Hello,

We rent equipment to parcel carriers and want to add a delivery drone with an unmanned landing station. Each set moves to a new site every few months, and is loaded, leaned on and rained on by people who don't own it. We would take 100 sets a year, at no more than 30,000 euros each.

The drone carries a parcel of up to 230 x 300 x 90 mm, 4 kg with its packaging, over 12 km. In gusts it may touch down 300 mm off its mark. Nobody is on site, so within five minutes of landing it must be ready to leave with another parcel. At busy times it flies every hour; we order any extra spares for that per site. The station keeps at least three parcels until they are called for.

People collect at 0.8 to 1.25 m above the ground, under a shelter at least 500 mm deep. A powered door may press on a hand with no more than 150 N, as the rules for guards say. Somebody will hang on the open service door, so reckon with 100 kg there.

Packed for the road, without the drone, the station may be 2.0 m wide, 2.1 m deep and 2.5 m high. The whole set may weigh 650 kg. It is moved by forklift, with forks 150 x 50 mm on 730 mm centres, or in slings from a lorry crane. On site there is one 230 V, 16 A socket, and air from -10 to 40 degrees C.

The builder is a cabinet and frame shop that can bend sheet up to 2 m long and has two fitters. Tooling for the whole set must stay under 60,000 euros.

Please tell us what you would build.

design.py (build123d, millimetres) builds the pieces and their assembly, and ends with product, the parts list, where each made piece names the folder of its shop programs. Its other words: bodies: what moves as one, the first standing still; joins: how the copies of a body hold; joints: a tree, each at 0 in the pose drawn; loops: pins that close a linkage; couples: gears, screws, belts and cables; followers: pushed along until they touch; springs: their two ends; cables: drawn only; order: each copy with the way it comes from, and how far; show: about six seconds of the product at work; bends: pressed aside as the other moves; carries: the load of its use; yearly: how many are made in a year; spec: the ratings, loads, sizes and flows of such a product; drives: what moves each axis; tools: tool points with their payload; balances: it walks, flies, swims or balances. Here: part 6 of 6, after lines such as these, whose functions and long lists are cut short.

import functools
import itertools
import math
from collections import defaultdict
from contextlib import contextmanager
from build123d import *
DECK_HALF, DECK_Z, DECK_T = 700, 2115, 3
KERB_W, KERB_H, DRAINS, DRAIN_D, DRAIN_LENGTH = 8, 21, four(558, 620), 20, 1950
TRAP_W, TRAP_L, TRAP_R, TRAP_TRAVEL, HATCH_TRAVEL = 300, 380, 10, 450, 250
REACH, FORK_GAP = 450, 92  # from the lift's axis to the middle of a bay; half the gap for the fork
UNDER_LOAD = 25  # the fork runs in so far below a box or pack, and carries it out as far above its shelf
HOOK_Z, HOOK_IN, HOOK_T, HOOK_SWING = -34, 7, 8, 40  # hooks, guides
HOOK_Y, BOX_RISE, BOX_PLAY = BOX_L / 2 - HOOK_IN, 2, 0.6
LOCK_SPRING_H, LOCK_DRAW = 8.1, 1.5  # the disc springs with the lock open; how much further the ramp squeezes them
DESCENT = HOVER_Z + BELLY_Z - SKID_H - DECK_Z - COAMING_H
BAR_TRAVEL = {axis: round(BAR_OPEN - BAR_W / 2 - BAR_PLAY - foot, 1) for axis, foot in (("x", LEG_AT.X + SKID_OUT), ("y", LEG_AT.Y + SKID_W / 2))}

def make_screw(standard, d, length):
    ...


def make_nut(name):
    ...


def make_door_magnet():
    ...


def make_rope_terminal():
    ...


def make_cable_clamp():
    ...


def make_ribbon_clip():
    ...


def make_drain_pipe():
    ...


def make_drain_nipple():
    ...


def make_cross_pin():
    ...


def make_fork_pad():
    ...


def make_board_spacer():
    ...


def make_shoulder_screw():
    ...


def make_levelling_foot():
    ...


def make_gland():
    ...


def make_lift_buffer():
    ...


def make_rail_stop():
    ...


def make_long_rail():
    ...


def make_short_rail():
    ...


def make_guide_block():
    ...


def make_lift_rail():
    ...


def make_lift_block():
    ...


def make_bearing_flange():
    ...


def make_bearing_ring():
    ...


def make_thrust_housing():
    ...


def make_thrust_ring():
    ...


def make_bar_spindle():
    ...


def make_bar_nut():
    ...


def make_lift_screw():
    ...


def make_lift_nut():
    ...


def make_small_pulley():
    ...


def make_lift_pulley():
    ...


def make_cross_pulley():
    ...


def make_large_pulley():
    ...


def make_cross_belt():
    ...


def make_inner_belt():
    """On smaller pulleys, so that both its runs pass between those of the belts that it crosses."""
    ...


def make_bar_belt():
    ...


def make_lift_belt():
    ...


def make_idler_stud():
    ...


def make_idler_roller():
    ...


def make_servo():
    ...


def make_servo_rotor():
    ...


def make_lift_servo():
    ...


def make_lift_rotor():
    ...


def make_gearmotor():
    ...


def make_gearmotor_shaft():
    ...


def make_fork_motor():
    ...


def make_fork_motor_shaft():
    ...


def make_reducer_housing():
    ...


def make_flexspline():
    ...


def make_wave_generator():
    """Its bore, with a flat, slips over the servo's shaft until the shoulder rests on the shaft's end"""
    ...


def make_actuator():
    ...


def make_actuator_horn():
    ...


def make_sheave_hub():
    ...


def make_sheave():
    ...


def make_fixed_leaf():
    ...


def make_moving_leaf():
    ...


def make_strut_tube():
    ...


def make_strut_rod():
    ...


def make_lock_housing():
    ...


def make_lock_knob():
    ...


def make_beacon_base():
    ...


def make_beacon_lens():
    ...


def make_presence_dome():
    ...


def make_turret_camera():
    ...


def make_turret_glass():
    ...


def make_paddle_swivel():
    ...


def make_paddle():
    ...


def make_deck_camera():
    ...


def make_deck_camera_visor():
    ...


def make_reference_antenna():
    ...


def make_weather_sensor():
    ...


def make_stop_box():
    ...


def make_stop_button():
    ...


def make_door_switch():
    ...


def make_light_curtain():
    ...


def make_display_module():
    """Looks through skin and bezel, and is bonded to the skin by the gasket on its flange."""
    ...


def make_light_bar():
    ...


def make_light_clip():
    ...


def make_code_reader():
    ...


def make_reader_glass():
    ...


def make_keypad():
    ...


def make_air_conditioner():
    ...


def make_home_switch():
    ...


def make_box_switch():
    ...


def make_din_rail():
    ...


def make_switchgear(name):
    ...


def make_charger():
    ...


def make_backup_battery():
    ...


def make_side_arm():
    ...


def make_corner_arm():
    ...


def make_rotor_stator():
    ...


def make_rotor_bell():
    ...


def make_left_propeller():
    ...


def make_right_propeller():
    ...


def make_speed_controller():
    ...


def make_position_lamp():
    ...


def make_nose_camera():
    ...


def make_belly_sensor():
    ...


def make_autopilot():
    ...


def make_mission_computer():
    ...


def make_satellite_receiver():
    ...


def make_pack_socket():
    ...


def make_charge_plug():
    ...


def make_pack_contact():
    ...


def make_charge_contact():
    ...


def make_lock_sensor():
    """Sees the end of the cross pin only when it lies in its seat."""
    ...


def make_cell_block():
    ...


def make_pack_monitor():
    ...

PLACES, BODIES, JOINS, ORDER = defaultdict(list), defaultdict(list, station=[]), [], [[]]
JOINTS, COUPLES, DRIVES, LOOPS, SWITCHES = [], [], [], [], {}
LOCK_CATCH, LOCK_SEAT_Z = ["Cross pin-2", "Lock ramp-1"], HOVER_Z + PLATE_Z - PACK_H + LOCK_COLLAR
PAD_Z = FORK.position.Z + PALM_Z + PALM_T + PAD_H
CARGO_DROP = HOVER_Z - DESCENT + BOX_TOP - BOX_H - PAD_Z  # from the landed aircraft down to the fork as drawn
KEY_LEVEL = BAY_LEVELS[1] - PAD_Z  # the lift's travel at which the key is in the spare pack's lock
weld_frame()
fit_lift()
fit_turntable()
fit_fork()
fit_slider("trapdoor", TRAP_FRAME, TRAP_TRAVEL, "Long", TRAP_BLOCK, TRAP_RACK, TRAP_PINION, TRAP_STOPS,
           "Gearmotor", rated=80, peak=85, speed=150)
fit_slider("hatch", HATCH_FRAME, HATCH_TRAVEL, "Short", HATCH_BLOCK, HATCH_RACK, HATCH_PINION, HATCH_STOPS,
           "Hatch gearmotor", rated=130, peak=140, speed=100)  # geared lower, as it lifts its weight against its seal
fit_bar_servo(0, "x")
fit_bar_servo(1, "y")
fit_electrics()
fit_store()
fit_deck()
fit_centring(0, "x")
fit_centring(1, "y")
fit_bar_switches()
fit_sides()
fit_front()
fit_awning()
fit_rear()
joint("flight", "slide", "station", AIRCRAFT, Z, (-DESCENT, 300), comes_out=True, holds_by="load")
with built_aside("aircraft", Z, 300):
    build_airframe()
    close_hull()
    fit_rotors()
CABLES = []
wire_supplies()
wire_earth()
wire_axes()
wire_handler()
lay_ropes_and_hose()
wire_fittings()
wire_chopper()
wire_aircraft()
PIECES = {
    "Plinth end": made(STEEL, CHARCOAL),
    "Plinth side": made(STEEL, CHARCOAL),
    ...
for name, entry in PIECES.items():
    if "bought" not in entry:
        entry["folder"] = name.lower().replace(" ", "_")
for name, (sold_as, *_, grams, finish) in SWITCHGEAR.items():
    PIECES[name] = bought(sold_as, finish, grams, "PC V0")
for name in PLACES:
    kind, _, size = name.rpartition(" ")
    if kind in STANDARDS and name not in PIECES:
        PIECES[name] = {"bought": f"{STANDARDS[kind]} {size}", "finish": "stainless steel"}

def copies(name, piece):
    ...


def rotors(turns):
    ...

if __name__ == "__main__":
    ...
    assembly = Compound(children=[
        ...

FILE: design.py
        *copies("Door magnet", make_door_magnet()),  # Door magnet
        *copies("Rope terminal", make_rope_terminal()),  # Rope terminal
        *copies("Cable clamp", make_cable_clamp()),  # Cable clamp
        *copies("Ribbon clip", make_ribbon_clip()),  # Ribbon clip
        *copies("Drain pipe", make_drain_pipe()),  # Drain pipe
        *copies("Drain nipple", make_drain_nipple()),  # Drain nipple
        *copies("Cross pin", make_cross_pin()),  # Cross pin
        *copies("Fork pad", make_fork_pad()),  # Fork pad
        *copies("Board spacer", make_board_spacer()),  # Board spacer
        *copies("Shoulder screw", make_shoulder_screw()),  # Shoulder screw
        *copies("Levelling foot", make_levelling_foot()),  # Levelling foot
        *copies("Gland", make_gland()),  # Gland
        *copies("Lift buffer", make_lift_buffer()),  # Lift buffer
        *copies("Rail stop", make_rail_stop()),  # Rail stop
        *copies("Long rail", make_long_rail()),  # Long rail
        *copies("Short rail", make_short_rail()),  # Short rail
        *copies("Guide block", make_guide_block()),  # Guide block
        *copies("Lift rail", make_lift_rail()),  # Lift rail
        *copies("Lift block", make_lift_block()),  # Lift block
        *copies("Bearing flange", make_bearing_flange()),  # Bearing flange
        *copies("Bearing ring", make_bearing_ring()),  # Bearing ring
        *copies("Thrust housing", make_thrust_housing()),  # Thrust housing
        *copies("Thrust ring", make_thrust_ring()),  # Thrust ring
        *copies("Bar spindle", make_bar_spindle()),  # Bar spindle
        *copies("Bar nut", make_bar_nut()),  # Bar nut
        *copies("Lift screw", make_lift_screw()),  # Lift screw
        *copies("Lift nut", make_lift_nut()),  # Lift nut
        *copies("Small pulley", make_small_pulley()),  # Small pulley
        *copies("Lift pulley", make_lift_pulley()),  # Lift pulley
        *copies("Cross pulley", make_cross_pulley()),  # Cross pulley
        *copies("Large pulley", make_large_pulley()),  # Large pulley
        *copies("Cross belt", make_cross_belt()),  # Cross belt
        *copies("Inner belt", make_inner_belt()),  # Inner belt
        *copies("Bar belt", make_bar_belt()),  # Bar belt
        *copies("Lift belt", make_lift_belt()),  # Lift belt
        *copies("Idler stud", make_idler_stud()),  # Idler stud
        *copies("Idler roller", make_idler_roller()),  # Idler roller
        *copies("Servo", make_servo()),  # Servo
        *copies("Servo rotor", make_servo_rotor()),  # Servo rotor
        *copies("Lift servo", make_lift_servo()),  # Lift servo
        *copies("Lift rotor", make_lift_rotor()),  # Lift rotor
        *copies("Gearmotor", make_gearmotor()),  # Gearmotor
        *copies("Gearmotor shaft", make_gearmotor_shaft()),  # Gearmotor shaft
        *copies("Hatch gearmotor", make_gearmotor()),  # Hatch gearmotor
        *copies("Hatch gearmotor shaft", make_gearmotor_shaft()),  # Hatch gearmotor shaft
        *copies("Fork motor", make_fork_motor()),  # Fork motor
        *copies("Fork motor shaft", make_fork_motor_shaft()),  # Fork motor shaft
        *copies("Reducer housing", make_reducer_housing()),  # Reducer housing
        *copies("Flexspline", make_flexspline()),  # Flexspline
        *copies("Wave generator", make_wave_generator()),  # Wave generator
        *copies("Actuator", make_actuator()),  # Actuator
        *copies("Actuator horn", make_actuator_horn()),  # Actuator horn
        *copies("Key actuator", make_actuator()),  # Key actuator
        *copies("Key actuator horn", make_actuator_horn()),  # Key actuator horn
        *copies("Sheave hub", make_sheave_hub()),  # Sheave hub
        *copies("Sheave", make_sheave()),  # Sheave
        *copies("Fixed leaf", make_fixed_leaf()),  # Fixed leaf
        *copies("Moving leaf", make_moving_leaf()),  # Moving leaf
        *copies("Strut tube", make_strut_tube()),  # Strut tube
        *copies("Strut rod", make_strut_rod()),  # Strut rod
        *copies("Lock housing", make_lock_housing()),  # Lock housing
        *copies("Lock knob", make_lock_knob()),  # Lock knob
        *copies("Beacon base", make_beacon_base()),  # Beacon base
        *copies("Beacon lens", make_beacon_lens()),  # Beacon lens
        *copies("Presence dome", make_presence_dome()),  # Presence dome
        *copies("Turret camera", make_turret_camera()),  # Turret camera
        *copies("Turret glass", make_turret_glass()),  # Turret glass
        *copies("Paddle swivel", make_paddle_swivel()),  # Paddle swivel
        *copies("Paddle", make_paddle()),  # Paddle
        *copies("Deck camera", make_deck_camera()),  # Deck camera
        *copies("Deck camera visor", make_deck_camera_visor()),  # Deck camera visor
        *copies("Reference antenna", make_reference_antenna()),  # Reference antenna
        *copies("Weather sensor", make_weather_sensor()),  # Weather sensor

        *copies("Stop box", make_stop_box()),  # Stop box
        *copies("Stop button", make_stop_button()),  # Stop button
        *copies("Door switch", make_door_switch()),  # Door switch
        *copies("Light curtain", make_light_curtain()),  # Light curtain
        *copies("Display module", make_display_module()),  # Display module
        *copies("Light bar", make_light_bar()),  # Light bar
        *copies("Light clip", make_light_clip()),  # Light clip
        *copies("Code reader", make_code_reader()),  # Code reader
        *copies("Reader glass", make_reader_glass()),  # Reader glass
        *copies("Keypad", make_keypad()),  # Keypad
        *copies("Air conditioner", make_air_conditioner()),  # Air conditioner
        *copies("Home switch", make_home_switch()),  # Home switch
        *copies("Box switch", make_box_switch()),  # Box switch
        *copies("Din rail", make_din_rail()),  # Din rail
        *copies("Charger", make_charger()),  # Charger
        *copies("Backup battery", make_backup_battery()),  # Backup battery
        *copies("Side arm", make_side_arm()),  # Side arm
        *copies("Corner arm", make_corner_arm()),  # Corner arm
        *copies("Rotor stator", make_rotor_stator()),  # Rotor stator
        *copies("Rotor bell", make_rotor_bell()),  # Rotor bell
        *copies("Left propeller", make_left_propeller()),  # Left propeller
        *copies("Right propeller", make_right_propeller()),  # Right propeller
        *copies("Speed controller", make_speed_controller()),  # Speed controller
        *copies("Position lamp", make_position_lamp()),  # Position lamp
        *copies("Nose camera", make_nose_camera()),  # Nose camera
        *copies("Belly sensor", make_belly_sensor()),  # Belly sensor
        *copies("Autopilot", make_autopilot()),  # Autopilot
        *copies("Mission computer", make_mission_computer()),  # Mission computer
        *copies("Satellite receiver", make_satellite_receiver()),  # Satellite receiver
        *copies("Pack socket", make_pack_socket()),  # Pack socket
        *copies("Charge plug", make_charge_plug()),  # Charge plug
        *copies("Pack contact", make_pack_contact()),  # Pack contact
        *copies("Charge contact", make_charge_contact()),  # Charge contact
        *copies("Lock sensor", make_lock_sensor()),  # Lock sensor
        *copies("Cell block", make_cell_block()),  # Cell block
        *copies("Pack monitor", make_pack_monitor()),  # Pack monitor
        *copies("Isolator", make_switchgear("Isolator")),  # Isolator
        *copies("Breaker", make_switchgear("Breaker")),  # Breaker
        *copies("Surge protector", make_switchgear("Surge protector")),  # Surge protector
        *copies("Safety relay", make_switchgear("Safety relay")),  # Safety relay
        *copies("Contactor", make_switchgear("Contactor")),  # Contactor
        *copies("Terminal block", make_switchgear("Terminal block")),  # Terminal block
        *copies("Drive supply", make_switchgear("Drive supply")),  # Drive supply
        *copies("Logic supply", make_switchgear("Logic supply")),  # Logic supply
        *copies("Servo drive", make_switchgear("Servo drive")),  # Servo drive
        *copies("Stepper drive", make_switchgear("Stepper drive")),  # Stepper drive
        *copies("Brake chopper", make_switchgear("Brake chopper")),  # Brake chopper
        *copies("Station computer", make_switchgear("Station computer")),  # Station computer
        *copies("Router", make_switchgear("Router")),  # Router
        *copies("Button screw M4x10", make_screw("ISO7380", 4, 10)),  # Button screw M4x10
        *copies("Button screw M4x12", make_screw("ISO7380", 4, 12)),  # Button screw M4x12
        *copies("Button screw M4x14", make_screw("ISO7380", 4, 14)),  # Button screw M4x14
        *copies("Button screw M4x16", make_screw("ISO7380", 4, 16)),  # Button screw M4x16
        *copies("Button screw M4x20", make_screw("ISO7380", 4, 20)),  # Button screw M4x20
        *copies("Button screw M4x8", make_screw("ISO7380", 4, 8)),  # Button screw M4x8
        *copies("Button screw M5x10", make_screw("ISO7380", 5, 10)),  # Button screw M5x10
        *copies("Button screw M5x12", make_screw("ISO7380", 5, 12)),  # Button screw M5x12
        *copies("Button screw M5x14", make_screw("ISO7380", 5, 14)),  # Button screw M5x14
        *copies("Button screw M5x16", make_screw("ISO7380", 5, 16)),  # Button screw M5x16
        *copies("Button screw M5x20", make_screw("ISO7380", 5, 20)),  # Button screw M5x20
        *copies("Button screw M5x8", make_screw("ISO7380", 5, 8)),  # Button screw M5x8
        *copies("Button screw M6x20", make_screw("ISO7380", 6, 20)),  # Button screw M6x20
        *copies("Cap screw M3x10", make_screw("ISO4762", 3, 10)),  # Cap screw M3x10
        *copies("Cap screw M3x12", make_screw("ISO4762", 3, 12)),  # Cap screw M3x12
        *copies("Cap screw M3x6", make_screw("ISO4762", 3, 6)),  # Cap screw M3x6
        *copies("Cap screw M3x8", make_screw("ISO4762", 3, 8)),  # Cap screw M3x8
        *copies("Cap screw M4x10", make_screw("ISO4762", 4, 10)),  # Cap screw M4x10
        *copies("Cap screw M4x12", make_screw("ISO4762", 4, 12)),  # Cap screw M4x12
        *copies("Cap screw M4x16", make_screw("ISO4762", 4, 16)),  # Cap screw M4x16
        *copies("Cap screw M4x18", make_screw("ISO4762", 4, 18)),  # Cap screw M4x18
        *copies("Cap screw M4x20", make_screw("ISO4762", 4, 20)),  # Cap screw M4x20
        *copies("Cap screw M4x50", make_screw("ISO4762", 4, 50)),  # Cap screw M4x50
        *copies("Cap screw M4x55", make_screw("ISO4762", 4, 55)),  # Cap screw M4x55
        *copies("Cap screw M5x12", make_screw("ISO4762", 5, 12)),  # Cap screw M5x12
        *copies("Cap screw M5x16", make_screw("ISO4762", 5, 16)),  # Cap screw M5x16
        *copies("Cap screw M5x20", make_screw("ISO4762", 5, 20)),  # Cap screw M5x20
        *copies("Cap screw M5x25", make_screw("ISO4762", 5, 25)),  # Cap screw M5x25
        *copies("Cap screw M6x12", make_screw("ISO4762", 6, 12)),  # Cap screw M6x12
        *copies("Cap screw M6x20", make_screw("ISO4762", 6, 20)),  # Cap screw M6x20
        *copies("Cap screw M6x25", make_screw("ISO4762", 6, 25)),  # Cap screw M6x25
        *copies("Countersunk screw M6x20", make_screw("ISO10642", 6, 20)),  # Countersunk screw M6x20
        *copies("Lock nut M3", make_nut("ISO10511 M3")),  # Lock nut M3
        *copies("Lock nut M4", make_nut("ISO10511 M4")),  # Lock nut M4
        *copies("Lock nut M5", make_nut("ISO10511 M5")),  # Lock nut M5
        *copies("Lock nut M6", make_nut("ISO10511 M6")),  # Lock nut M6
        *copies("Nut M20", make_nut("ISO4032 M20")),  # Nut M20
        *copies("Nut M3", make_nut("ISO4032 M3")),  # Nut M3
        *copies("Nut M5", make_nut("ISO4032 M5")),  # Nut M5
        *copies("Set screw M4x6", make_screw("ISO4026", 4, 6)),  # Set screw M4x6
        *copies("Tapping screw 2.9x13", make_screw("TAPPING", 2.9, 13)),  # Tapping screw 2.9x13
        *copies("Tapping screw 2.9x9.5", make_screw("TAPPING", 2.9, 9.5)),  # Tapping screw 2.9x9.5
        *copies("Tapping screw 4.8x16", make_screw("TAPPING", 4.8, 16)),  # Tapping screw 4.8x16
        *copies("Tapping screw 4.8x9.5", make_screw("TAPPING", 4.8, 9.5)),  # Tapping screw 4.8x9.5
        *copies("Thin nut M20x1.5", make_nut("ISO4035 M20x1.5")),  # Thin nut M20x1.5
        *copies("Thin nut M8", make_nut("ISO4035 M8")),  # Thin nut M8
    ])

product = {
    "name": "Delivery drone with landing station",
    "yearly": 100,
    "pieces": PIECES,
    "bodies": BODIES,
    "joins": JOINS,
    "joints": JOINTS,
    "loops": LOOPS,
    "couples": COUPLES,
    "drives": DRIVES,
    "followers": [{"joint": "pack lock.slide", "between": LOCK_CATCH, "toward": -1}],
    "springs": [{"copy": "Lock spring-1", "from": ["pack", [0, 0, LOCK_SEAT_Z + LOCK_SPRING_H]], "to": ["pack lock", [0, 0, LOCK_SEAT_Z + LOCK_DRAW]]}],
    "bends": [[f"Rim brush-{4 - k // 2}", f"Bar carrier-{k + 1}"] for k in range(8)],
    # Station rails
    #   230 V 16 A: gland > isolator > breaker > terminal block 1 > both supplies, charger, air conditioner
    #   earth: terminal block 1 > its stud > both sides, front, rear and door (green, 4 mm)
    #   48 V 20 A: drive supply > contactor > terminal block 2 > four servo drives and the stepper drive (orange, 6 mm);
    #     the brake chopper on the same terminals burns what the sinking lift feeds back
    #   24 V 10 A: logic supply with backup battery > safety relay, computer, router, interface board (black, 4 mm)
    #   24 V 3 A, switched: the board's fuse > the safety relay's second output > the board's two bridges and two brake outputs,
    #     and the battery key's servo
    #   5 V 3 A: interface board > the gear motors' encoders
    #   50.4 V 4 x 7.5 A: charger > the four charge plugs (orange, 6 mm)
    # Station loads and sensors
    #   centring x, centring y, turntable: servo drives 1, 2, 3; one orange 7 mm cable each for motor and absolute encoder (9 A peak)
    #   lift with its brake and encoder: servo drive 4 and its brake output; orange 9 mm (30 A peak)
    #   fork with its encoder: stepper drive; orange 6 mm, through the lift's energy chain and a spiral lead under the turntable
    #   trapdoor and hatch, each with its brake and both encoder channels: a bridge (1 A) and a brake output of its own at J2 and J3;
    #     orange 5 mm; the switches for trapdoor shut and open, hatch shut and box in place go to the same plugs (black, 3 mm)
    #   battery key: J5; the lift's home and limit switches, those of turntable and fork, and of the four bars: J6, J7, J8 (black, 3 mm)
    #   light bar, beacon, presence dome: J4; cameras, reader, keypad, display, weather sensor: computer; aerials: router (black, 4 mm)
    #   stop button and the door's switch: safety relay, which drops both its outputs, the contactor and the switched 24 V
    #   the hatch's safety switch drops the contactor, so the handler is dead while a hand can reach in
    #   the light curtain drops the switched 24 V, so the hatch stops and brakes while a hand is in its way
    #   the fans are those of the air conditioner and the charger, on their own mains leads
    # Aircraft rails
    #   44.4 V, 46 A hovering, 120 A at most (six controllers, each limited to 20 A): pack with 150 A monitor and fuse > 150 A connector >
    #     two orange 7 mm leads of 16 mm2 > screw terminals of the power board > six speed controllers (orange, 5 mm with a CAN pair,
    #     inside the arms), each of which feeds its motor and position lamp
    #   5 V 5 A for the avionics (20 W): power board, behind its own fuse > autopilot with receivers and the lock's sensor,
    #     mission computer with nose cameras and belly sensor
    #   5 V 5 A for the hooks (20 W): a second step-down behind a second fuse > a plug for each hook servo
    #   the pack's monitor reports its current over the connector's sense pins to the autopilot (black, 2 mm)
    "cables": CABLES,
    "order": ORDER[0],
    "balances": True,
    "tools": [{"on": "Fork palm-1", "at": [0, 0, PAD_Z], "payload_kg": 5}],
    "carries": [{"on": ["Deck-1"], "newtons": 160}, {"on": ["Hatch table-1"], "newtons": 50}],
    "show": [
        {"move": {"flight": -0.3 * DESCENT, "turntable": 90, "lift": KEY_LEVEL - UNDER_LOAD, **rotors(2)}, "seconds": 0.5},
        {"move": {"flight": -0.5 * DESCENT, "fork": REACH / 2, **rotors(3)}, "seconds": 0.4},
        {"move": {"flight": -0.6 * DESCENT, "lift": KEY_LEVEL, **rotors(4)}, "seconds": 0.2},
        {"move": {"flight": -0.7 * DESCENT, "battery key": 90, "spare pack lock": 90, **rotors(5)}, "seconds": 0.3},
        {"move": {"flight": -0.8 * DESCENT, "lift": KEY_LEVEL - UNDER_LOAD, **rotors(6)}, "seconds": 0.2},
        {"move": {"flight": -DESCENT, "fork": 0, "battery key": 0, **rotors(7)}, "seconds": 0.4},
        {"move": {"centring x": BAR_TRAVEL["x"], "centring y": BAR_TRAVEL["y"], "trapdoor": TRAP_TRAVEL, "turntable": 0, **rotors(8)},
         "seconds": 1},
        {"move": {"lift": CARGO_DROP}, "seconds": 1},
        {"move": {"lift": CARGO_DROP + BOX_RISE, "cargo": -BOX_RISE}, "seconds": 0.1},
        {"move": {"front hook": HOOK_SWING, "rear hook": HOOK_SWING}, "seconds": 0.3},
        {"move": {"lift": 0, "cargo": CARGO_DROP}, "seconds": 1.2},
        {"move": {"hatch": HATCH_TRAVEL}, "seconds": 0.7},
    ],
    "spec": {"grams": 505000, "volts": 230, "watts": 3100,
             "flows": [{"of": "water", "bar": 0, "in": [*DRAINS[0], DECK_Z - 5], "out": [*DRAINS[0], DECK_Z - DRAIN_LENGTH + 5], "bore": 15}]},
}
